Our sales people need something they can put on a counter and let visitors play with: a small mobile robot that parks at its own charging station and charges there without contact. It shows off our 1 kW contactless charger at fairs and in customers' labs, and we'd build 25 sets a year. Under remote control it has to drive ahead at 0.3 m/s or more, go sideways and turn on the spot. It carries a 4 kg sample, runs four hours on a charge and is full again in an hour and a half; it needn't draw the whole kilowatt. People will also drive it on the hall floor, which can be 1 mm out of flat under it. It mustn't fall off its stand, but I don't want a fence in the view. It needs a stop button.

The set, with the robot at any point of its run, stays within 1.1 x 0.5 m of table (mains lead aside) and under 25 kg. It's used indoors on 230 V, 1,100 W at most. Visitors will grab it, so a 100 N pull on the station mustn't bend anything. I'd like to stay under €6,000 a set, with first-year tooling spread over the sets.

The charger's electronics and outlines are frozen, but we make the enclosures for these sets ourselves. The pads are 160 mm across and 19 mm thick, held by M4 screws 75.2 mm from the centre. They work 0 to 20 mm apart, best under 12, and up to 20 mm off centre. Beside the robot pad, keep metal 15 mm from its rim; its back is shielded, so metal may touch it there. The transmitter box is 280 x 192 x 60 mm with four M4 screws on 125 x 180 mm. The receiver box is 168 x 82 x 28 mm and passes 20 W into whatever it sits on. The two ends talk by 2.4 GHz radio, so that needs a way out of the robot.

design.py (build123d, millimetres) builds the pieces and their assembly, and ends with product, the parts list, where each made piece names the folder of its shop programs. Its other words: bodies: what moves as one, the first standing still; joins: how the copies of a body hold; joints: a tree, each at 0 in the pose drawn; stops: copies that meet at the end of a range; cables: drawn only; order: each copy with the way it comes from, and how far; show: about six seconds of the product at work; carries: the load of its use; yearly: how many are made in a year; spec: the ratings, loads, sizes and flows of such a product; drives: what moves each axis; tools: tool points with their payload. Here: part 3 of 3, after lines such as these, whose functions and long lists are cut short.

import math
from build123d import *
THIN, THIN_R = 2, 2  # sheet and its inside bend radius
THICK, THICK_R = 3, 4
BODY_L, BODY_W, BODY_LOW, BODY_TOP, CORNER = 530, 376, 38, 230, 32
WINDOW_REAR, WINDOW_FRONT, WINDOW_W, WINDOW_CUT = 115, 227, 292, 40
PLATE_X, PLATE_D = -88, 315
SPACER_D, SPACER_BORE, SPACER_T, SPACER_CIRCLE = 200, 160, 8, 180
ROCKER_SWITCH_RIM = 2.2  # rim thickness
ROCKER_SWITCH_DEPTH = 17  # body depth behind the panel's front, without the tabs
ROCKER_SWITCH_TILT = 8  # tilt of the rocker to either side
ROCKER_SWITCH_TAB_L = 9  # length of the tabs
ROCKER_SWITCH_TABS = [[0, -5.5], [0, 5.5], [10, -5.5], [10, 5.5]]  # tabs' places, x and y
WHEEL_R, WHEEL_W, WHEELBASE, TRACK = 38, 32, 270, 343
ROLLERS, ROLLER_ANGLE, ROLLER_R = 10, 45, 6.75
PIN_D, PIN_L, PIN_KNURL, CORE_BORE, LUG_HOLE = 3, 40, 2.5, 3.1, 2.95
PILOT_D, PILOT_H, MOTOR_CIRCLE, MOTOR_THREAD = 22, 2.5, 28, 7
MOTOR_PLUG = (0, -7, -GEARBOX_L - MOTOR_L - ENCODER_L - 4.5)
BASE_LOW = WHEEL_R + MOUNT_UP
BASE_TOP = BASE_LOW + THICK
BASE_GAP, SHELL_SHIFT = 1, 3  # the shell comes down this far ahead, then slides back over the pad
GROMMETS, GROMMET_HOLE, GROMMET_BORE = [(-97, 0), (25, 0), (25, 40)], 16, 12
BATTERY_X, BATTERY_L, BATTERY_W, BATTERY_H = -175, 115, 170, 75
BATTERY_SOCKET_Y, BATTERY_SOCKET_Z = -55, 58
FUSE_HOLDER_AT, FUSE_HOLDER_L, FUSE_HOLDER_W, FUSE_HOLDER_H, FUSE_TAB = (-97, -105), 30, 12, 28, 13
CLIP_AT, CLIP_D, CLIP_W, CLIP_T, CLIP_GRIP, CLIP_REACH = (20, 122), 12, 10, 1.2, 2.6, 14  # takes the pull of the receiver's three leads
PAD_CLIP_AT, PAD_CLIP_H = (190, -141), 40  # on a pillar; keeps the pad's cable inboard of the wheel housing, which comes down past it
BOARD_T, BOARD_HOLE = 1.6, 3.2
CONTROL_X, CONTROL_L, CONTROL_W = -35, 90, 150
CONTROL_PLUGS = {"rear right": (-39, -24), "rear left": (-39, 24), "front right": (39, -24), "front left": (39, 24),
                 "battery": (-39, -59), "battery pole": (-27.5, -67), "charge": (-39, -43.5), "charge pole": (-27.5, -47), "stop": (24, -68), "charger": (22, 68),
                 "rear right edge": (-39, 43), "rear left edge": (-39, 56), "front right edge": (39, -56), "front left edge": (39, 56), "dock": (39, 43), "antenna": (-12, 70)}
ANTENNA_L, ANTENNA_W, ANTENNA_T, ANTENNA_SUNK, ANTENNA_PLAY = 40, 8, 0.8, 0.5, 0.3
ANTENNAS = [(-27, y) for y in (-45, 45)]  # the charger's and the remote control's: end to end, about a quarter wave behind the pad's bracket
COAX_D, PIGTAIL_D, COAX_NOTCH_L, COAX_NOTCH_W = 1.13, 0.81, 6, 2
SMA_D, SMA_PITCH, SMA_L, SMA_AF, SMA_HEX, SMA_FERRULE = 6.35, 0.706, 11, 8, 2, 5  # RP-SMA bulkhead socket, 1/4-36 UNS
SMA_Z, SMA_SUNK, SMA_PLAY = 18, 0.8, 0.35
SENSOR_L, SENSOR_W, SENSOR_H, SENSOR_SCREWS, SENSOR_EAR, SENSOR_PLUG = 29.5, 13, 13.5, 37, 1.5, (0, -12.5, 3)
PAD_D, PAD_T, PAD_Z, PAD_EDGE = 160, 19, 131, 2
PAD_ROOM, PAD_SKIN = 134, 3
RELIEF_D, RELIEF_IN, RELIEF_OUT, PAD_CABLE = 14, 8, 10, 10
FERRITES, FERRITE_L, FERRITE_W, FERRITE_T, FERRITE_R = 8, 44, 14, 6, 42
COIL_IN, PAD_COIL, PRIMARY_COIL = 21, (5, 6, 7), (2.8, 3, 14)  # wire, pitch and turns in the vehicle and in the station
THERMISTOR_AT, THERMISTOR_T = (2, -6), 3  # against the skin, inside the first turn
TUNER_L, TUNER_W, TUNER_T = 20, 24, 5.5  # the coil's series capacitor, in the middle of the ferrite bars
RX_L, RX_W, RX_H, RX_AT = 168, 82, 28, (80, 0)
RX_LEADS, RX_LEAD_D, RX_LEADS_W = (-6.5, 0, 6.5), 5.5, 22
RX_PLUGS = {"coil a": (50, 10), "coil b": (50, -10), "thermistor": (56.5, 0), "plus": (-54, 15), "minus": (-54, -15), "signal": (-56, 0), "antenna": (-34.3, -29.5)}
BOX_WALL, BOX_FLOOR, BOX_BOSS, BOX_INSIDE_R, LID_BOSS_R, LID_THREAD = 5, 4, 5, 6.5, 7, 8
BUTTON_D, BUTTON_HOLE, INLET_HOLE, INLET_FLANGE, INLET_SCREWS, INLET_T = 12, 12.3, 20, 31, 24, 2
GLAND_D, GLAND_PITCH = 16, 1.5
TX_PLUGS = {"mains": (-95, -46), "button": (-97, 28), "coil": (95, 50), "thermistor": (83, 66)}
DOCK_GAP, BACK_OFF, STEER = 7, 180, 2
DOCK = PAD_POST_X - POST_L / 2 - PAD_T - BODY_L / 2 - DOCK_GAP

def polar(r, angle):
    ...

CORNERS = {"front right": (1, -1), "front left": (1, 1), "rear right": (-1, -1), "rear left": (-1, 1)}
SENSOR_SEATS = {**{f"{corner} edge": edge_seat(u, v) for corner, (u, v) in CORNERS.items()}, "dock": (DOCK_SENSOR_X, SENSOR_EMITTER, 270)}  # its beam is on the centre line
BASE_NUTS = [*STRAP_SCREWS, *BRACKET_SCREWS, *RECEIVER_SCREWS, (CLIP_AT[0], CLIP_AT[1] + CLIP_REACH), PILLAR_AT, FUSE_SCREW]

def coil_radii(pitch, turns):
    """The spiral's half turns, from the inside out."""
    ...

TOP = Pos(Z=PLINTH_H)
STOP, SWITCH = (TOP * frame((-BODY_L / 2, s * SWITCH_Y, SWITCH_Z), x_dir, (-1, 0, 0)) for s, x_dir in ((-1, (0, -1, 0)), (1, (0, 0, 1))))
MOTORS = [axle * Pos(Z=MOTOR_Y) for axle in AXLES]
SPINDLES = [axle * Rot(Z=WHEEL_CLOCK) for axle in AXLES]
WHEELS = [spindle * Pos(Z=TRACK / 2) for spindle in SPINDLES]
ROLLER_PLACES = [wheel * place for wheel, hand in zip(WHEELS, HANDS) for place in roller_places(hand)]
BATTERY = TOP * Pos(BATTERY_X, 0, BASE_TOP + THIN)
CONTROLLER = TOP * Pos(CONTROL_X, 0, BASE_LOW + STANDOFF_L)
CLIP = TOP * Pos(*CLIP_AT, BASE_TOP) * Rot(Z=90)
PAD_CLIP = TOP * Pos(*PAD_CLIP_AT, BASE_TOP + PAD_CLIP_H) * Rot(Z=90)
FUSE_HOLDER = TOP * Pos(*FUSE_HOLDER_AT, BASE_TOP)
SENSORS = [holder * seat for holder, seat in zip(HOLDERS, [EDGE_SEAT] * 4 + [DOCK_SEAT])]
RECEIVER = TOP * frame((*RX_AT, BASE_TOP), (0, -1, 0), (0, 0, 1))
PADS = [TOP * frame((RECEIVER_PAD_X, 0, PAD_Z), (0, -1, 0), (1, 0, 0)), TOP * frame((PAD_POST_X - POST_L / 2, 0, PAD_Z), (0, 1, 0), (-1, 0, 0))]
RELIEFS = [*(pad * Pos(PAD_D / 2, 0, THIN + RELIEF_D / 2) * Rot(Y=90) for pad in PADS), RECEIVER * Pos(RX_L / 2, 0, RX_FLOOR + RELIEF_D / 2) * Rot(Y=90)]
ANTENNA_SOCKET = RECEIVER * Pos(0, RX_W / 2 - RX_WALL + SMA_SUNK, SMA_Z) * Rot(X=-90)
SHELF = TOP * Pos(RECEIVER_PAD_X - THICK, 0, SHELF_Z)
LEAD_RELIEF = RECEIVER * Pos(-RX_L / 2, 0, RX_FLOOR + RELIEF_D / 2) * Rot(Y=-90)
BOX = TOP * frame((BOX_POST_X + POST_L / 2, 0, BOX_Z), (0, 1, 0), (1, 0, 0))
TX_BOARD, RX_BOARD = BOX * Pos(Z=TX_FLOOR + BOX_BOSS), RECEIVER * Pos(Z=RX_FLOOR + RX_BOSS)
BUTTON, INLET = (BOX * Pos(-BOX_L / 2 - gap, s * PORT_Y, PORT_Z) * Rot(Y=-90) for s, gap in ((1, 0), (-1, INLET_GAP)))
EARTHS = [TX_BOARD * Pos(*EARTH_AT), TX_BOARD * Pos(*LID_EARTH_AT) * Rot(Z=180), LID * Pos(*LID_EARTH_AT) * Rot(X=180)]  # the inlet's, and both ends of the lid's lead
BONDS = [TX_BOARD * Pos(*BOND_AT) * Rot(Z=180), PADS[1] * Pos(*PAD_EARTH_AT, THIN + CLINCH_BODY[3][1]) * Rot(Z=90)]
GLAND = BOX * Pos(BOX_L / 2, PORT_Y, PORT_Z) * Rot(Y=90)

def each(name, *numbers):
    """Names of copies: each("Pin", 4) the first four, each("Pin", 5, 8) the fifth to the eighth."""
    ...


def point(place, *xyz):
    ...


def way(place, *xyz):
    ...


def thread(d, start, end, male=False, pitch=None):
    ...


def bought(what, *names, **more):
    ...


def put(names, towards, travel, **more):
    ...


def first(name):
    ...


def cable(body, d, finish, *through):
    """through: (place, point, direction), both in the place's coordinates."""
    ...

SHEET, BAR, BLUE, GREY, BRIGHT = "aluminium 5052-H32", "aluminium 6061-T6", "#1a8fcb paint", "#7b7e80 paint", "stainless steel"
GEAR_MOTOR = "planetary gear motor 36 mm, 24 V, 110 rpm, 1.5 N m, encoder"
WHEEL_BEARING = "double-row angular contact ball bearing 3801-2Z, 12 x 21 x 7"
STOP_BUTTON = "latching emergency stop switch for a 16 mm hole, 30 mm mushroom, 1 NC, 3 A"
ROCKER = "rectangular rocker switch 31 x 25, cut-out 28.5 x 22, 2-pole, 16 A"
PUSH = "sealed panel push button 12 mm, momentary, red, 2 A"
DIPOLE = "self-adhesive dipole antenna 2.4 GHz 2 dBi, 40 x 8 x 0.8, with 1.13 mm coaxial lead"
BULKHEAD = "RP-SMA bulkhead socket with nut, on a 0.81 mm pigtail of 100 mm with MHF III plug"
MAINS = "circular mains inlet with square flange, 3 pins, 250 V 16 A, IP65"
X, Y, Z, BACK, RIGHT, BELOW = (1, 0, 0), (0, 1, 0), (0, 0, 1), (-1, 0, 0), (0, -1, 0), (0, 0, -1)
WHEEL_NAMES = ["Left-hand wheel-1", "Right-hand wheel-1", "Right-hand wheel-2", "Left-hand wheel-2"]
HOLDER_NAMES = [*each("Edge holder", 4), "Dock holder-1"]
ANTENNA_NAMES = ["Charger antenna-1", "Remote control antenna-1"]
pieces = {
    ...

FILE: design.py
    **bought("ISO4762 M4x12", "Pad screw", "Dock stop screw", finish=BRIGHT), **bought("ISO4762 M4x20", "Box screw", finish=BRIGHT), **bought("ISO4762 M5x20", "Post bolt"),
    **bought("ISO4762 M3x18", "Motor screw"), **bought("ISO4026 M4x5", "Set screw"), **bought("TAPPING 2.9x6.5", "Sensor screw"), **bought("TAPPING 2.9x9.5", "Holder screw", "Shelf screw"),
    **bought("ISO7380 M3x6", "Transmitter board screw", "Controller screw", "Receiver board screw", finish=BRIGHT),
    **bought("ISO7380 M3x8", "Inlet screw", finish=BRIGHT), **bought("ISO7380 M4x6", "Earth screw", finish=BRIGHT), **bought("ISO7380 M3x5", "Bond screw", "Hatch screw", finish=BRIGHT),
    **bought("ISO10642 M3x12", "Lid screw", finish=BRIGHT), **bought("ISO10642 M4x20", "Wheel screw with thread lock", finish=BRIGHT),
    **bought("ISO10642 M2.5x6", "Pad plate screw"), **bought("ISO10642 M2.5x8", "Receiver cover screw"),
    **bought("INSERT M2.5x4", "Pad insert", "Receiver insert"), **bought("CLINCH M4", "Clinch nut", "Base nut", "Bracket nut", "Bumper nut"), **bought("CLINCH M3", "Bond nut"),
    **bought("STANDOFF M3x10", "Standoff"), **bought("FOOT 20x8", "Rubber foot"), **bought("STUD M4x10", "Earth stud"), **bought("ISO4032 M4", "Earth nut", finish=BRIGHT),
    **bought("round spacer sleeve 6 x 4.2 x 4, stainless steel", "Pad sleeve", material="stainless steel 304", finish=BRIGHT, grams=0.5),
    **bought(WHEEL_BEARING, "Bearing outer ring", material="bearing steel 100Cr6", finish="steel", grams=5.5),
    **bought(WHEEL_BEARING, "Bearing inner ring", material="bearing steel 100Cr6", finish="steel", grams=2.5),
    **bought("shim ring 16 x 22 x 1, steel, DIN 988", "Bearing shim", material="spring steel", finish="steel", grams=1.4),
    **bought(GEAR_MOTOR, "Gearbox", material="steel and zinc", finish="steel", grams=182,
             threads=[thread(3, (*polar(MOTOR_CIRCLE / 2, a), 0), (*polar(MOTOR_CIRCLE / 2, a), -MOTOR_THREAD)) for a in (45, 135, 225, 315)]),
    **bought(GEAR_MOTOR, "Motor with encoder", material="zinc steel", finish="grey zinc steel", grams=227),
    **bought(GEAR_MOTOR, "Motor shaft", material="steel C45", finish="steel", grams=11),
    **bought("LiFePO4 battery pack 25.6 V 10 Ah, with common-port protection board and thermistor, XT60 socket", "Battery", material="ABS", finish="#2b2d30 plastic", grams=2400),
    **bought("in-line blade fuse holder with cap, tab and leads, with a 15 A 32 V fuse", "Fuse holder", material="PA6", finish="black plastic", grams=14),
    **bought("infrared distance sensor GP2Y0A41SK0F, 40 to 300 mm, 5 V 12 mA", "Range sensor", material="ABS", finish="black plastic", grams=3.6),
    **bought(f"{DIPOLE} of 250 mm and RP-SMA plug", "Charger antenna", material="FR4", finish="black plastic", grams=0.5),
    **bought(f"{DIPOLE} of 450 mm and U.FL plug", "Remote control antenna", material="FR4", finish="black plastic", grams=0.5),
    **bought(BULKHEAD, "Antenna socket", material="brass C360", finish="gold", grams=3, threads=[thread(SMA_D, (0, 0, 0), (0, 0, SMA_L), True, SMA_PITCH)]),
    **bought(BULKHEAD, "Antenna socket nut", material="brass C360", finish="gold", grams=0.4, threads=[thread(SMA_D, (0, 0, 0), (0, 0, SMA_HEX), False, SMA_PITCH)]),
    **bought("self-bonding litz wire 1260 x 0.1 mm, taped, 5 mm, 2 m", "Pad coil", material="copper", finish="copper", grams=175),
    **bought("self-bonding litz wire 420 x 0.1 mm, taped, 2.8 mm, 3.8 m", "Primary coil", material="copper", finish="copper", grams=115),
    **bought("ferrite bar MnZn 44 x 14 x 6", "Ferrite bar", material="ferrite", finish="dark grey", grams=18),
    **bought("thermal pad of two-part gap filler, 42 x 98 x 0.5, 3 W/mK", "Transmitter thermal pad", material="silicone", finish="pink rubber", grams=6),
    **bought("thermal pad of two-part gap filler, 40 x 84 x 4, 3 W/mK", "Lid thermal pad", material="silicone", finish="pink rubber", grams=36),
    **bought("thermal pad of two-part gap filler, 44 x 64 x 3, 3 W/mK", "Receiver thermal pad", material="silicone", finish="pink rubber", grams=23),
    **bought("self-adhesive nylon board support 6 x 3", "Board support", material="PA6", finish="white plastic", grams=0.1),
    **bought("resonant capacitor 300 nF 630 V C0G, 50 A, in a flat case with leads", "Resonant capacitor", material="PBT-GF30", finish="black plastic", grams=9),
    **bought("resonant capacitor 75 nF 1000 V C0G, 30 A, in a flat case with leads", "Primary capacitor", material="PBT-GF30", finish="black plastic", grams=9),
    **bought("NTC thermistor 10k in a flat case, with leads, insulated for 1.5 kV", "Pad thermistor", material="PBT-GF30", finish="black plastic", grams=0.5),
    **bought("strain relief with collar, moulded onto the 10 mm cable", "Strain relief", material="PVC", finish="black plastic", grams=3),
    **bought("strain relief with collar, moulded onto three 5.5 mm leads", "Lead relief", material="PVC", finish="black plastic", grams=3),
    **bought("rubber grommet for a 16 mm hole, 16 x 12, 3 mm panel", "Grommet", material="rubber", finish="black rubber", grams=1),
    **bought("self-adhesive holder for a mains lead", "Lead holder", material="PA6", finish="white plastic", grams=6),
    **bought("black nylon gland for a tapped wall, M16 x 1.5, for 10 mm cable, IP68", "Cable gland", material="PA6", finish="black plastic", grams=7,
             threads=[thread(GLAND_D, (0, 0, 0), (0, 0, -8), True, GLAND_PITCH)]),
    **bought(MAINS, "Mains inlet", material="zinc", finish="chrome", grams=32), **bought(MAINS, "Mains inlet insert", material="PA6-GF30 V0", finish="black plastic", grams=12),
    **bought("flange gasket for the circular inlet, 1 mm", "Inlet gasket", material="rubber EPDM", finish="black rubber", grams=0.7),
    **bought("ring terminal M4 for 1.5 mm2, earth", "Earth tag", material="copper", finish="tin", grams=1),
    **bought("ring terminal M3 for 1.5 mm2, earth", "Bond tag", material="copper", finish="tin", grams=1),
    **bought("toothed lock washer DIN 6798 A 4.3", "Earth lock washer", material="spring steel", finish="zinc steel", grams=0.2),
    **bought("toothed lock washer DIN 6798 A 3.2", "Bond lock washer", material="spring steel", finish="zinc steel", grams=0.1),
    **bought("nylon P-clip 12 mm, 10 wide, M4, black", "Cable clip", material="PA6", finish="black plastic", grams=1),
    **bought("nylon P-clip 10 mm, 10 wide, M4, black", "Pad cable clip", material="PA6", finish="black plastic", grams=1),
    **bought("male-female hexagon standoff M4 x 40 + 6, 7 across flats, brass", "Clip pillar", material="brass C360", finish="nickel", grams=14,
             threads=[thread(4, (0, 0, 0), (0, 0, -6), True), thread(4, (0, 0, PAD_CLIP_H), (0, 0, PAD_CLIP_H - 8))]),
    **bought(PUSH, "Charger button body", material="PA6", finish="black plastic", grams=4, threads=[thread(BUTTON_D, (0, 0, 0), (0, 0, -12), True, 0.75)]),
    **bought(PUSH, "Charger button cap", material="PC", finish="#b01230 plastic", grams=1),

    **bought(PUSH, "Charger button nut", material="PA6", finish="black plastic", grams=1, threads=[thread(BUTTON_D, (0, 0, -BOX_WALL), (0, 0, -BOX_WALL - 3), False, 0.75)]),
    **bought(STOP_BUTTON, "Stop button body", material="PA6", finish="black plastic", grams=10, threads=[thread(16, (0, 0, 0), (0, 0, -10), True, 1)]),
    **bought(STOP_BUTTON, "Stop button head", material="PA6", finish="red plastic", grams=6),
    **bought(STOP_BUTTON, "Stop button nut", material="PA6", finish="grey plastic", grams=1.5, threads=[thread(16, (0, 0, -THIN), (0, 0, -THIN - 4), False, 1)]),
    **bought(ROCKER, "Main switch body", material="PA66", finish="black plastic", grams=10.9), **bought(ROCKER, "Main switch rocker", material="PA66", finish="black plastic", grams=3.6),
}

bodies = {
    "station": ["Plinth-1"],
    "vehicle": [
        "Base plate-1", *each("Base nut", len(BASE_NUTS)), *each("Bracket nut", 3), *each("Standoff", 6), *each("Grommet", 3), *each("Motor mount", 4), *each("Mount screw with thread lock", 8), *each("Gearbox", 4),
        *each("Motor with encoder", 4), *each("Motor screw", 16), *each("Bearing outer ring", 4), *each("Bearing shim", 4),
        "Cable clip-1", "Pad cable clip-1", "Clip pillar-1", *each("Clip screw", 2), "Fuse holder-1", "Fuse holder screw-1",
        *HOLDER_NAMES, *each("Range sensor", 5), *each("Sensor screw", 10), *each("Holder screw", 10), "Bumper-1", *each("Bumper nut", 4), *each("Buffer", 2), *each("Bumper screw", 4),
        "Battery tray-1", "Battery-1", "Battery pad-1", "Battery strap-1", *each("Strap screw", 4), "Controller board-1", *each("Controller screw", 6),
        "Receiver base-1", "Receiver thermal pad-1", *each("Board support", 2), "Receiver board-1", *each("Receiver board screw", 4), "Receiver cover-1", *each("Receiver insert", 4),
        *each("Receiver cover screw", 4), *each("Receiver screw", 4), "Strain relief-1", "Strain relief-3", "Lead relief-1", "Pad bracket-1", *each("Bracket screw with thread lock", 4),
        "Antenna socket-1", "Antenna socket nut-1", "Antenna shelf-1", *each("Shelf screw", 2), *ANTENNA_NAMES,
        "Pad plate-1", *each("Ferrite bar", FERRITES), "Resonant capacitor-1", "Pad sheet-1", "Pad coil-1", "Pad thermistor-1", "Pad cover-1", *each("Pad insert", 6), *each("Pad plate screw", 6), *each("Pad sleeve", 3), *each("Pad screw", 3),
        "Deck-1", "Right wall-1", "Left wall-1", *each("Wheel housing", 4), *each("Clinch nut", 8), *each("Shell screw", 8), "Front wall-1", "End panel-1", "Window-1", "Window tape-1",
        *each("Vent plate", 2), *each("Vent filter", 2), "Plate spacer-1", "Load plate-1", "Deck stiffener-1", *each("Plate screw", 4),
        "Stop button body-1", "Stop button nut-1", "Main switch body-1"],
    "stop button": ["Stop button head-1"], "main switch": ["Main switch rocker-1"], "charger button": ["Charger button cap-1"],
}
joints = [
    # The vehicle stands free on its wheels, and on a floor it drives any way and turns all round; this is the run that the plinth allows
    {"name": "travel", "type": "turn-slide", "on": "station", "moves": "vehicle", "at": point(TOP, 0, 0, 0), "axis": X, "about": Z,
     "range": {"slide": [-BACK_OFF, DOCK], "turn": [-STEER, STEER]}, "lifts_off": True},
    {"name": "stop button", "type": "slide", "on": "vehicle", "moves": "stop button", "at": point(STOP, 0, 0, 0), "axis": X, "range": [0, 4]},
    {"name": "main switch", "type": "hinge", "on": "vehicle", "moves": "main switch", "at": point(SWITCH, 0, 0, ROCKER_SWITCH_RIM / 2), "axis": Y, "range": [0, 2 * ROCKER_SWITCH_TILT]},
    {"name": "charger button", "type": "slide", "on": "station", "moves": "charger button", "at": point(BUTTON, 0, 0, 0), "axis": Y, "range": [0, 2]},
]
joins = [
    *([foot, "Plinth-1", "glue"] for foot in each("Rubber foot", 6)), ["Lead holder-1", "Plinth-1", "glue"],
    *([cap, bar, "glue"] for cap, bar in zip(each("Post cap", 3), ["Pad post-1", *each("Box post", 2)])),
    ["Dock target-1", "Pad post-1", "glue"], *([nut, "Bumper-1", "press"] for nut in each("Bumper nut", 4)), *([buffer, "Bumper-1", "glue"] for buffer in each("Buffer", 2)),
    ["Board insulator-1", "Transmitter housing-1", "glue"], ["Transmitter thermal pad-1", "Board insulator-1", "glue"], ["Bond nut-1", "Pad plate-2", "press"],
    *([name, "Transmitter lid-1", "glue"] for name in ("Lid insulator-1", "Mains insulator-1", "Lid gasket-1")),
    ["Lid thermal pad-1", "Lid insulator-1", "glue"], ["Earth stud-1", "Transmitter lid-1", "press"],
    ["Lamp window-1", "Transmitter lid-1", "glue"], ["Radio hatch-1", "Transmitter lid-1", "glue"],  # bedded in neutral-curing (alkoxy) silicone sealant, as are the hatch's screws
    *([pad, "Receiver base-1", "glue"] for pad in ["Receiver thermal pad-1", *each("Board support", 2)]),
    *([insert, "Receiver cover-1", "press"] for insert in each("Receiver insert", 4)),  # all brass inserts are melted in
    *([name, "Base plate-1", "press"] for name in [*each("Standoff", 6), *each("Base nut", len(BASE_NUTS))]),
    *([nut, "Pad bracket-1", "press"] for nut in each("Bracket nut", 3)), ["Battery pad-1", "Battery strap-1", "glue"],
    *([antenna, "Antenna shelf-1", "glue"] for antenna in ANTENNA_NAMES),
    # TIG seams, laid from inside and ground flush outside; the housings are screwed to a base plate while they are welded
    ["Right wall-1", "Deck-1", "weld"], ["Left wall-1", "Deck-1", "weld"], ["Right wall-1", "Left wall-1", "weld"], ["Plate spacer-1", "Load plate-1", "weld"],
    *([housing, wall, "weld"] for housing, wall in zip(each("Wheel housing", 4), ["Right wall-1", "Left wall-1"] * 2)),
    *([nut, f"Wheel housing-{k // 2 + 1}", "press"] for k, nut in enumerate(each("Clinch nut", 8))),
    *(["End panel-1", other, "glue"] for other in ("Right wall-1", "Left wall-1", "Front wall-1")),
    ["Window-1", "Window tape-1", "glue"], ["Window tape-1", "Deck-1", "glue"],
    *([f"{name}-{k}", wall, "glue"] for name in ("Vent plate", "Vent filter") for k, wall in ((1, "Right wall-1"), (2, "Left wall-1"))),
    ["Main switch body-1", "Left wall-1", "snap"],
]


def pad_steps(n):
    """A pad is built face down: coil into the cover, ferrite onto the plate, and the two screwed together."""
    back, face = way(PADS[n - 1], *BELOW), way(PADS[n - 1], *Z)
    inserts, screws, bars = each("Pad insert", 6 * n - 5, 6 * n), each("Pad plate screw", 6 * n - 5, 6 * n), each("Ferrite bar", FERRITES * (n - 1) + 1, FERRITES * n)
    coil, tuner, sheet = (("Pad coil-1", "Resonant capacitor-1", "Pad sheet-1"), ("Primary coil-1", "Primary capacitor-1", "Primary sheet-1"))[n - 1]
    sensor = f"Pad thermistor-{n}"
    joins.extend([*([name, f"Pad cover-{n}", "press"] for name in inserts), *([name, f"Pad plate-{n}", "glue"] for name in [*bars, tuner]),
                  *([name, f"Pad cover-{n}", "glue"] for name in (coil, sensor, f"Pad plate-{n}"))])
    earth = [put(name, face, 15) for name in ("Bond nut-1", "Bond tag-2", "Bond lock washer-2", "Bond screw-2") if n == 2]
    return [{"group": f"pad back {n}", "steps": [first(f"Pad plate-{n}"), *earth, put([*bars, tuner], face, 15), put(sheet, face, 15)]},
            {"group": f"pad {n}", "steps": [first(f"Pad cover-{n}"), put(inserts, back, 10), put([coil, sensor], back, 25), put(f"Strain relief-{n}", back, 25),
                                            put(f"@pad back {n}", back, 25), put(screws, back, 12)]}]


drives, drive_steps, wheel_steps = [], [], []
for n, (corner, (u, v)) in enumerate(CORNERS.items(), 1):
    wheel, out, inward = f"{corner} wheel", (0, v, 0), (0, -v, 0)
    numbers = range(ROLLERS * (n - 1) + 1, ROLLERS * n + 1)
    bodies[wheel] = [f"Motor shaft-{n}", f"Bearing inner ring-{n}", f"Hub-{n}", f"Set screw-{n}", WHEEL_NAMES[n - 1], f"Hub cap-{n}",
                     f"Wheel screw with thread lock-{n}", *(f"Roller pin-{k}" for k in numbers)]
    joints.append({"name": wheel, "type": "hinge", "on": "vehicle", "moves": wheel, "at": point(WHEELS[n - 1], 0, 0, 0), "axis": Y})
    drives.append({"joint": wheel, "by": [f"Motor with encoder-{n}", f"Motor shaft-{n}"], "rated": 1.5, "peak": 3, "speed": 540})
    joins.append([f"Bearing outer ring-{n}", f"Motor mount-{n}", "press"])
    joins.append([f"Bearing inner ring-{n}", f"Hub-{n}", "press"])
    steps = [first(WHEEL_NAMES[n - 1])]
    for k in numbers:
        place = ROLLER_PLACES[k - 1]
        bodies[f"roller {k}"] = [f"Roller core-{k}", f"Roller tyre-{k}"]
        joints.append({"name": f"roller {k}", "type": "hinge", "on": wheel, "moves": f"roller {k}", "at": point(place, 0, 0, 0), "axis": way(place, *Z)})
        joins += [[f"Roller tyre-{k}", f"Roller core-{k}", "overmould"], [f"Roller pin-{k}", WHEEL_NAMES[n - 1], "press"]]
        steps += [{"group": f"roller {k}", "steps": [first(f"Roller core-{k}"), put(f"Roller tyre-{k}", way(place, *X), 15)]},
                  put(f"@roller {k}", way(place, *X), 20), put(f"Roller pin-{k}", way(place, *Z), PIN_L + 5)]
    drive_steps += [
        {"group": f"{corner} drive", "steps": [
            first(f"Motor mount-{n}"), put([f"Bearing outer ring-{n}", f"Bearing inner ring-{n}"], inward, 15), put(f"Bearing shim-{n}", inward, 10), put(f"Hub-{n}", out, 15),
            put([f"Gearbox-{n}", f"Motor with encoder-{n}", f"Motor shaft-{n}"], inward, 25), put(each("Motor screw", 4 * n - 3, 4 * n), out, 20),
            put(f"Set screw-{n}", way(SPINDLES[n - 1], *X), 10)]},
        put(f"@{corner} drive", BELOW, 50), put(each("Mount screw with thread lock", 2 * n - 1, 2 * n), Z, 15)]
    wheel_steps += [{"group": wheel, "steps": steps}, put(f"@{wheel}", out, 40), put(f"Hub cap-{n}", out, 10), put(f"Wheel screw with thread lock-{n}", out, 25)]

order = [
    *({"group": f"housing {n}", "steps": [first(f"Wheel housing-{n}"), put(each("Clinch nut", 2 * n - 1, 2 * n), Z, 30)]} for n in range(1, 5)),
    {"group": "load plate", "steps": [first("Load plate-1"), put("Plate spacer-1", BELOW, 20)]},
    {"group": "pane", "steps": [first("Window-1"), put("Window tape-1", Z, 10)]},
    {"group": "shell", "steps": [
        first("Deck-1"), put("Right wall-1", BELOW, 30), put("Left wall-1", BELOW, 200), *(put(f"@housing {n}", BELOW, 70) for n in range(1, 5)),
        {"put": ["@pane"], "path": [[0, 0, -40], [-(WINDOW_REAR + WINDOW_FRONT) / 2, 0, 0], [0, 0, -160]]}, put("@load plate", Z, 20),
        {"put": ["Deck stiffener-1"], "path": [[0, 0, -60], [-PLATE_X, 0, 0], [0, 0, -140]]}, put(each("Plate screw", 4), BELOW, 15),
        put("End panel-1", X, 10), put("Front wall-1", BELOW, 200), put("Vent plate-1", RIGHT, 10), put("Vent plate-2", Y, 10), put("Vent filter-1", Y, 10), put("Vent filter-2", RIGHT, 10),
        put(["Stop button body-1", "Stop button head-1"], BACK, 40), put("Stop button nut-1", X, 40), put(["Main switch body-1", "Main switch rocker-1"], BACK, 30)]},
    *pad_steps(1),
    {"group": "receiver cover", "steps": [first("Receiver cover-1"), put(each("Receiver insert", 4), BELOW, 10),
                                          {"put": ["Antenna socket-1"], "path": [[-15, 0, 0], [0, 0, -25]]}, put("Antenna socket nut-1", X, 15)]},
    # both cables are screwed to the open board and the pigtail is plugged onto its radio; the cover then comes down over their collars
    {"group": "receiver", "steps": [first("Receiver base-1"), put(["Receiver thermal pad-1", *each("Board support", 2)], Z, 10), put("Receiver board-1", Z, 15),
                                    put(each("Receiver board screw", 4), Z, 10), put(["Strain relief-3", "Lead relief-1"], Z, 20),
                                    put("@receiver cover", Z, 30), put(each("Receiver cover screw", 4), BELOW, 12)]},
    *({"group": f"{name} sensor", "steps": [first(HOLDER_NAMES[k]), put(f"Range sensor-{k + 1}", way(SENSORS[k], *Z), 15), put(each("Sensor screw", 2 * k + 1, 2 * k + 2), way(SENSORS[k], *Z), 20)]}
      for k, name in enumerate(SENSOR_SEATS)),
    {"group": "strap", "steps": [first("Battery strap-1"), put("Battery pad-1", BELOW, 85)]},
    {"group": "antennas", "steps": [first("Antenna shelf-1"), put(ANTENNA_NAMES, Z, 10)]},
    {"group": "bracket", "steps": [first("Pad bracket-1"), put(each("Bracket nut", 3), BACK, 50), put("@antennas", BACK, 50), put(each("Shelf screw", 2), X, 15)]},
    {"group": "bumper", "steps": [first("Bumper-1"), put(each("Bumper nut", 4), BELOW, 60), put(each("Buffer", 2), X, 10)]},
    {"group": "vehicle", "steps": [
        first("Base plate-1"), put([*each("Standoff", 6), *each("Base nut", len(BASE_NUTS))], BELOW, 15), put(each("Grommet", 3), Z, 10),
        put("@bumper", BELOW, 15), put(each("Bumper screw", 4), Z, 15), *drive_steps, *wheel_steps,
        *(put(f"@{name} sensor", BELOW, 50) for name in SENSOR_SEATS), put(each("Holder screw", 10), Z, 15), put("Fuse holder-1", Z, 20), put("Fuse holder screw-1", Z, 30),
        put("Battery tray-1", Z, 30), put("Battery-1", Z, 40), put("@strap", Z, 90), put(each("Strap screw", 4), Z, 15),
        put("Controller board-1", Z, 20), put(each("Controller screw", 6), Z, 10), put("@receiver", Z, 30), put(each("Receiver screw", 4), Z, 30),
        put("@bracket", Z, 30), put(each("Bracket screw with thread lock", 4), Z, 15), put("@pad 1", X, 30), put(each("Pad sleeve", 3), X, 20), put(each("Pad screw", 3), X, 30),
        put("Clip pillar-1", Z, 15), put(["Cable clip-1", "Pad cable clip-1"], Z, 20), put(each("Clip screw", 2), Z, 15),
        {"put": ["@shell"], "path": [[SHELL_SHIFT, 0, 0], [0, 0, 200]]}, put(each("Shell screw", 8), BELOW, 15)]},
    *pad_steps(2),
    {"group": "lid", "steps": [
        first("Transmitter lid-1"), put("Earth stud-1", X, 15), put("Lamp window-1", X, 10), put("Radio hatch-1", X, 10), put(each("Hatch screw", 2), X, 10),
        put(["Lid insulator-1", "Mains insulator-1", "Lid gasket-1"], BACK, 10), put("Earth tag-3", BACK, 10), put("Earth lock washer-3", BACK, 10), put("Earth nut-1", BACK, 10),
        put("Lid thermal pad-1", BACK, 10)]},
    {"group": "transmitter", "steps": [
        first("Transmitter housing-1"), put("Board insulator-1", X, 35), put("Transmitter thermal pad-1", X, 35), put("Transmitter board-1", X, 35), put(each("Transmitter board screw", 9), X, 35),
        put([*each("Earth tag", 2), "Bond tag-1"], X, 35), put([*each("Earth lock washer", 2), "Bond lock washer-1"], X, 35), put([*each("Earth screw", 2), "Bond screw-1"], X, 35),
        put("Inlet gasket-1", RIGHT, 10), put(["Mains inlet-1", "Mains inlet insert-1"], RIGHT, 20), put(each("Inlet screw", 4), RIGHT, 10),
        put(["Charger button body-1", "Charger button cap-1"], RIGHT, 25), put("Charger button nut-1", Y, 18), put("Cable gland-1", Y, 12),
        put("@lid", X, 15), put(each("Lid screw", 10), X, 15)]},
    first("Plinth-1"), put(each("Rubber foot", 6), BELOW, 10), put("Post doubler-1", BELOW, 90), put(["Pad post-1", *each("Box post", 2)], Z, 20), put(each("Post bolt", 6), BELOW, 25),
    put(each("Post cap", 3), Z, 10), put("Lead holder-1", Z, 20), put("Dock stop-1", Z, 20), put(each("Dock stop screw", 3), BELOW, 15), put("Dock target-1", BACK, 10),
    put("@pad 2", BACK, 25), put(each("Pad sleeve", 4, 5), BACK, 20), put(each("Pad screw", 4, 5), BACK, 30),
    put("@transmitter", X, 30), put(each("Box screw", 4), X, 70), put("@vehicle", Z, 60),
]


def drive(travel, turn, seconds):
    """A move of the vehicle, with the wheel angles that roll it there."""
    lever = math.radians(turn) * (WHEELBASE + TRACK) / 2
    wheels = {f"{corner} wheel": round(math.degrees((travel - v * lever) / WHEEL_R), 1) for corner, (u, v) in CORNERS.items()}
    return {"move": {"travel.slide": travel, "travel.turn": turn, **wheels}, "seconds": seconds}


# Supply rails; the vehicle's are all under 30 V and have no link to the mains
#   mains, 100 to 240 V, 12 A: inlet -> transmitter board (fuse, filter, inrush relay, rectifier, power-factor stage to 390 V, half bridge, transformer)
#   15 V 0.2 A and 3.3 V from it, live and inside the box only: power-factor controller, gates, relay, radio, lamps and the current trip
#   button and station's thermistor, under 3 V at 1 kHz, isolated: each has a line transformer with reinforced insulation
#   link, 70 V square, 24 A, isolated: transformer 14 : 5 -> pad cable -> 75 nF and 14 turns (20 uH) -> gap -> 7 turns (4.7 uH) and 300 nF; 195 V x 5/14 x 7/14 = 35 V at most
#     The frequency sets the current, always above resonance. Docked (k 0.55): 10 A at 201 to 215 kHz, 1 kW at 196 to 199 kHz; the bridge trips at a peak of 46 A in the coil
#   charge, 24 to 29 V, rated 41.7 A, set to 10 A: receiver board (rectifier, clamp at 33 V, shunt, fuses) -> controller -> one pole of the 16 A main switch
#   battery, 25.6 V, 8 A at the motors' peak: the pack's one socket -> 15 A fuse -> controller -> the switch's other pole
#     The two meet behind the switch, ahead of a 10 A fuse for the rest; switched off, neither feeds the vehicle, docked or not
#   motor rail, 25.6 V: two relays in series, whose coils run through the stop button -> four DRV8871 bridges, limited to 2 A each
#     235 ohm behind the button fill the rail's 620 uF in a second. The relays close only if the rail reads within 0.6 V of the battery (4 A)
#     and the point between their contacts reads nothing, so that a welded contact is found at the next start
#   5 V 1 A and 3.3 V on the controller: microcontroller, remote-control radio, CAN, the four encoders and the five range sensors
# Earth: inlet -> its own screw in the housing; a second screw -> lead -> the lid's stud; a third -> pad cable -> the pad's plate.
# Each gear motor has one six-core cable (motor +, motor -, encoder supply, ground, A, B) to its own socket; the drivers brake by shorting it.
# Each range sensor has a three-core cable (5 V, ground, signal) to its own socket. A corner's sensor stops the drives when its beam leaves the plinth,
#   with the wheel's middle 28 mm or more and its tread 18 mm or more inside the edge; sideways and in a turn a corner moves at 100 mm/s at most, and stops in 8 mm, 5 of them in the 50 ms that sensor and controller may take.
#   The dock's sensor slows the vehicle to 30 mm/s for the last 20 mm, and reads 62.5 mm when the buffers meet the stop.
# Each pad's thermistor has a twin lead in the pad cable, to a socket on the board at its other end.
# The receiver's signal cable carries CAN and enable to the controller; it has no ground core, which would share the charge current.
#   It ends in a latching Micro-Fit 3.0 plug, the only one of that series, so that it and a sensor's lead can't change places.
# Each radio has a coaxial lead to its antenna: the remote control's from the U.FL socket of its module, the receiver's through a socket in the box's cover.
#   Antennas and leads stay on the chassis when the shell is lifted.
PLUG = BOARD_T + 6  # height of a socket's mouth above the underside of its board
PAD_MOUTH, WIRE = (PAD_D / 2 - RELIEF_IN, 0, THIN + RELIEF_D / 2), "black rubber"


def receiver_lead(plug, lane, seat):
    """From a terminal of the receiver, out through its relief and through the clip."""
    x, z = polar(CLIP_D / 2 - RX_LEAD_D / 2 - 0.05, seat)
    return [(RX_BOARD, (*RX_PLUGS[plug], PLUG), BACK), (LEAD_RELIEF, (0, lane, -RELIEF_IN - 2), Z), (LEAD_RELIEF, (0, lane, 4), Z),
            *((CLIP, (x, y, CLIP_D / 2 + CLIP_T + z), Y) for y in (-3 * CLIP_W, CLIP_W / 2))]


def pad_leads(body, pad, wire, pitch, turns):
    """From the cable's mouth to the coil's outer end, through the capacitor to its inner end, and to the thermistor."""
    under_coil = PAD_T - PAD_SKIN - wire + 0.5
    return [cable(body, 3, "copper", (pad, PAD_MOUTH, BACK), (pad, (coil_radii(pitch, turns)[-1], 0, under_coil), (-1, 0, 1))),
            cable(body, 3, "copper", (pad, PAD_MOUTH, BACK), (pad, (2 * COIL_IN, 0, THIN + FERRITE_T), BACK), (pad, (COIL_IN + 3, 0, THIN + 2), BACK), (pad, (TUNER_L / 2, -2, THIN + 2), BACK)),
            cable(body, 3, "copper", (pad, (TUNER_L / 2, 2, THIN + 4), X), (pad, (COIL_IN - pitch / 2, 0.5, under_coil), Z)),
            cable(body, 1.5, WIRE, (pad, (THERMISTOR_AT[0] + 5, THERMISTOR_AT[1], PAD_T - PAD_SKIN - THERMISTOR_T / 2), X), (pad, (15, -1.5, 12.5), (1, 0.2, -0.6)),
                  (pad, (2 * COIL_IN, -3, THIN + 2), X), (pad, PAD_MOUTH, X))]


def socket(name, x=0, y=0, height=PLUG):
    """A lead's end in a socket of the controller."""
    return CONTROLLER, (CONTROL_PLUGS[name][0] + x, CONTROL_PLUGS[name][1] + y, height), BELOW


def sensor_lead(name, grommet, lane, *between):
    """From a range sensor, under the base plate and up through a grommet."""
    x, y = (c + offset for c, offset in zip(GROMMETS[grommet], polar(4, lane)))
    plug = (CONTROL_X + CONTROL_PLUGS[name][0], CONTROL_PLUGS[name][1])
    over = ((x + plug[0]) / 2, (y + plug[1]) / 2, BASE_TOP + 16 + math.dist((x, y), plug) / 2), (plug[0] - x, plug[1] - y, 0)
    return cable("vehicle", 2.5, "grey rubber", (SENSORS[list(SENSOR_SEATS).index(name)], SENSOR_PLUG, RIGHT), *((TOP, spot, heading) for spot, heading in between),
                 (TOP, (x, y, BASE_LOW - 3), Z), (TOP, (x, y, BASE_TOP + 16), Z), (TOP, *over), socket(name))


def edge_lead(corner, grommet, lane):
    """Inward from a corner, and along the middle between the two motors of its axle."""
    u, v = CORNERS[corner]
    x, y, _ = SENSOR_SEATS[f"{corner} edge"]
    return sensor_lead(f"{corner} edge", grommet, lane, ((x + 8 * u, y - 32 * v, 32), (-0.1 * u, -v, 0.1)), ((190 * u, 55 * v, 44), (-0.4 * u, -v, 0.1)),
                       ((155 * u, 12 * v, 45), (-u, 0, 0)), ((120 * u, 9 * v, 42), (-u, -0.2 * v, 0)))


def antenna_lead(spot, *onward):
    """From an antenna's middle, through the shelf's notch, and taped down the back of the pad's bracket."""
    x, y = spot
    return cable("vehicle", COAX_D, WIRE, (SHELF, (x, y, ANTENNA_T - ANTENNA_SUNK + COAX_D / 2), X), (SHELF, (-COAX_NOTCH_L - 1, y, 1), X),
                 (SHELF, (-1, y, 1 - COAX_NOTCH_L), BELOW), (SHELF, (-1, y, -75), BELOW), (SHELF, (-26, y, -100), BACK), *onward)


cables = [
    cable("station", PAD_CABLE, WIRE, (GLAND, (0, 0, -8), Z), (GLAND, (0, 0, 24), Z), (TOP, (428, 228, 148), (-1, 0, -0.35)), (RELIEFS[1], (0, 0, 16), BELOW), (PADS[1], PAD_MOUTH, BACK)),
    cable("vehicle", PAD_CABLE, WIRE, (PADS[0], PAD_MOUTH, X), (RELIEFS[0], (0, 0, RELIEF_OUT), Z), *((PAD_CLIP, (0, y, PAD_CABLE / 2 + CLIP_T), Y) for y in (-CLIP_W / 2, CLIP_W / 2)),
          (TOP, (125, PAD_CLIP_AT[1], 90), (-1, 0, -0.4)), (RELIEFS[2], (0, 0, RELIEF_OUT), BELOW), (RELIEFS[2], (0, 0, -RELIEF_IN), BELOW)),
    *pad_leads("vehicle", PADS[0], *PAD_COIL), *pad_leads("station", PADS[1], *PRIMARY_COIL),
    cable("station", 2.8, "green rubber", (BONDS[1], (0, -13, 2), RIGHT), (PADS[1], PAD_MOUTH, X)),
    # inside the transmitter box
    cable("station", 2.8, "green rubber", (GLAND, (3, 0, -8), BELOW), (BOX, (119, 44, 33), RIGHT), (BONDS[0], (0, -13, 2), Y)),
    *(cable("station", 3, "copper", (GLAND, (0, s * 2, -8), BELOW), (TX_BOARD, (TX_PLUGS["coil"][0] + 3, TX_PLUGS["coil"][1] + s * 4.75, PLUG), BACK)) for s in (-1, 1)),
    cable("station", 1.5, WIRE, (GLAND, (-3, 0, -8), BELOW), (BOX, (105, 66, 46), BACK), (TX_BOARD, (*TX_PLUGS["thermistor"], PLUG), (-0.5, 0, -1))),
    *(cable("station", 2.8, colour, (INLET, (*polar(4.5, angle), -11), BELOW), (INLET, (*polar(4.5, angle), -21), BELOW), (TX_BOARD, (TX_PLUGS["mains"][0] - 3, TX_PLUGS["mains"][1] + s * 4.75, PLUG), X))
      for colour, angle, s in (("brown rubber", 210, -1), ("blue rubber", 330, 1))),
    cable("station", 2.8, "green rubber", (INLET, (*polar(4.5, 90), -11), BELOW), (INLET, (*polar(4.5, 90), -19), BELOW), (EARTHS[0], (0, -13, 2), Y)),
    # the lid's earth lead is long enough to lay the lid beside the box
    cable("station", 2.8, "green rubber", (EARTHS[1], (0, -13, 2), RIGHT), (BOX, (-113, 66, 28), Y), (BOX, (-112, 78, 39), Z), (BOX, (-113, 66, 50), RIGHT), (EARTHS[2], (0, -13, 2), Y)),
    *(cable("station", 1.5, WIRE, (BUTTON, (s * 2.5, 0, -20), BELOW), (BOX, (-102, 42, 46 + s * 2), (0.5, -1, 0)),
            (TX_BOARD, (TX_PLUGS["button"][0], TX_PLUGS["button"][1] + s * 1.25, PLUG), BELOW)) for s in (-1, 1)),
    # receiver box to its pad and to the controller
    *(cable("vehicle", 3, "copper", (RELIEFS[2], (0, s * 2, -RELIEF_IN), BELOW), (RX_BOARD, (*RX_PLUGS[end], PLUG - 2), BACK)) for s, end in ((1, "coil a"), (-1, "coil b"))),
    cable("vehicle", 1.5, WIRE, (RELIEFS[2], (-3, 0, -RELIEF_IN), BELOW), (RX_BOARD, (RX_PLUGS["thermistor"][0] + 6, 0, PLUG + 6), BACK), (RX_BOARD, (*RX_PLUGS["thermistor"], PLUG), BELOW)),
    *(cable("vehicle", RX_LEAD_D, colour, *receiver_lead(pole, lane, seat), (TOP, (-55, 105 + lane, 108), (-1, -0.8, 0.6)), (TOP, (-80 - lane / 2, 10, 130), RIGHT),
            socket("charge", 0, -lane / 2, 2 * PLUG)) for pole, colour, lane, seat in (("plus", "red rubber", RX_LEADS[2], 330), ("minus", WIRE, RX_LEADS[0], 210))),
    cable("vehicle", RX_LEAD_D, "grey rubber", *receiver_lead("signal", RX_LEADS[1], 90), (TOP, (-8, 116, 98), (-0.3, -0.6, 1)), (TOP, (-13, 88, 110), RIGHT), socket("charger")),
    # antennas; the remote control's lead is taped to the receiver's cover, and a dab of neutral silicone secures each of the two small plugs
    cable("vehicle", PIGTAIL_D, WIRE, (RX_BOARD, (*RX_PLUGS["antenna"], BOARD_T + 3), (0.6, 1, 0.3)), (RECEIVER, (-18, -5, SMA_Z), (1, 1, 0)), (ANTENNA_SOCKET, (0, 0, -SMA_HEX - SMA_FERRULE), Z)),
    antenna_lead(ANTENNAS[0], (ANTENNA_SOCKET, (0, 0, 2 * SMA_L), BELOW), (ANTENNA_SOCKET, (0, 0, SMA_L), BELOW)),
    antenna_lead(ANTENNAS[1], *((RECEIVER, (-ANTENNAS[1][1], s * RX_W / 2, RX_H + 1), RIGHT) for s in (1, -1)), (TOP, (10, 45, 102), BACK), (TOP, (-35, 48, 90), (-1, 0.6, -0.6)),
                 (CONTROLLER, (*CONTROL_PLUGS["antenna"], PLUG), (-0.2, 1, -0.4))),
    # battery and its fuse
    cable("vehicle", 3, "red rubber", (BATTERY, (BATTERY_L / 2, BATTERY_SOCKET_Y - 4, BATTERY_SOCKET_Z), X), (TOP, (-97, -80, 118), (0, -1, -0.3)), (TOP, (-97, -138, 86), BELOW),
          (FUSE_HOLDER, (0, -FUSE_HOLDER_L / 2, 7), Y)),
    cable("vehicle", 3, "red rubber", (FUSE_HOLDER, (0, FUSE_HOLDER_L / 2, 7), Y), (TOP, (-93, -72, 92), (0.3, 0.4, 1)), socket("battery", 0, -2.5, 2 * PLUG)),
    cable("vehicle", 3, WIRE, (BATTERY, (BATTERY_L / 2, BATTERY_SOCKET_Y + 4, BATTERY_SOCKET_Z), X), socket("battery", 0, 2.5, 2 * PLUG)),
    # main switch and stop button: slack enough to lift the shell clear, and then three keyed plugs set it free
    *(cable("vehicle", 3, "red rubber", (SWITCH, (tab, pole, 2 - ROCKER_SWITCH_DEPTH - ROCKER_SWITCH_TAB_L), BELOW), (TOP, (-190, 90 + pole, 188 + 4 * s), (1, 0.8, 0)),
            (TOP, (-100, 128 + pole, 186 + 2 * s), X), (TOP, (-30 + pole, 65, 186 + 2 * s), RIGHT),
            (TOP, (-60 + 2.5 * s, CONTROL_PLUGS[plug][1] + 5, 135), (0, -0.3, -1)), socket(plug, 2.5 * s, 0, 2 * PLUG))
      for (tab, pole), plug, s in zip(ROCKER_SWITCH_TABS, ("charge pole", "battery pole") * 2, (-1, -1, 1, 1))),
    *(cable("vehicle", 1.8, WIRE, (STOP, (0, s * 3.5, -32), BELOW), (TOP, (-185, -95, 186 + s), (1, -1, 0)), (TOP, (-90, -140, 188 + s), X),
            (TOP, (35, -105, 180 + s), (0.3, 1, -0.3)), (TOP, (-6 + s, -68, 125), (-0.4, 0, -1)), socket("stop", s * 1.25)) for s in (-1, 1)),
    # motors: under the base plate, and up through the grommets
    *(cable("vehicle", 4.5, "grey rubber", (motor, MOTOR_PLUG, BELOW), (TOP, (u * (WHEELBASE / 2 - 19), 3 * v, 31), (-u, 0, 0)), (TOP, (GROMMETS[u > 0][0] + u * 18.5, 3 * v, 31), (-u, 0, 0)),
            (TOP, (GROMMETS[u > 0][0], 3 * v, BASE_LOW - 6), Z), (TOP, (GROMMETS[u > 0][0], 3 * v, BASE_TOP + 14), Z), socket(corner))
      for motor, (corner, (u, v)) in zip(MOTORS, CORNERS.items())),
    # range sensors: tied along the underside of the base plate, clear of the motors and of the dock stop
    edge_lead("front right", 1, 0), edge_lead("front left", 2, 90), edge_lead("rear right", 0, 200), edge_lead("rear left", 0, 160),
    sensor_lead("dock", 2, 270, ((218, 4, 52), Y), ((205, 20, 53), BACK), ((160, 8, 52), BACK), ((115, 8, 52), BACK), ((50, 27, 43), (-1, 0.4, 0))),
]

product = {
    "name": "Mobile robot on mecanum wheels with wireless charging station (table-top demonstrator)",
    "yearly": 25,
    "pieces": pieces, "bodies": bodies, "joins": joins, "joints": joints, "drives": drives, "cables": cables, "order": order,
    "stops": [{"joint": "travel.slide", "at": DOCK, "between": ["Buffer-1", "Dock stop-1"]}],
    "tools": [{"on": "Load plate-1", "at": point(TOP, PLATE_X, 0, BODY_TOP + SPACER_T + THICK), "payload_kg": 4}],
    "carries": [{"on": ["Load plate-1"], "newtons": 40}],
    "show": [drive(-BACK_OFF, 0, 1.2), drive(-BACK_OFF / 2, 0, 0.6), drive(-BACK_OFF / 2, STEER, 0.4), drive(-BACK_OFF / 2, -STEER, 0.6), drive(-BACK_OFF / 2, 0, 0.4),
             drive(DOCK - 20, 0, 1), drive(DOCK, 0, 0.7), {"light": True, "seconds": 1}, drive(0, 0, 0.7)],
    # The buffers' load is that of the laden vehicle running into the dock stop at full speed.
    "spec": {"grams": 20200, "volts": 230, "watts": 1100, "run_hours": 4, "loads": [{"on": buffer, "newtons": 360, "way": BACK} for buffer in each("Buffer", 2)]},
}
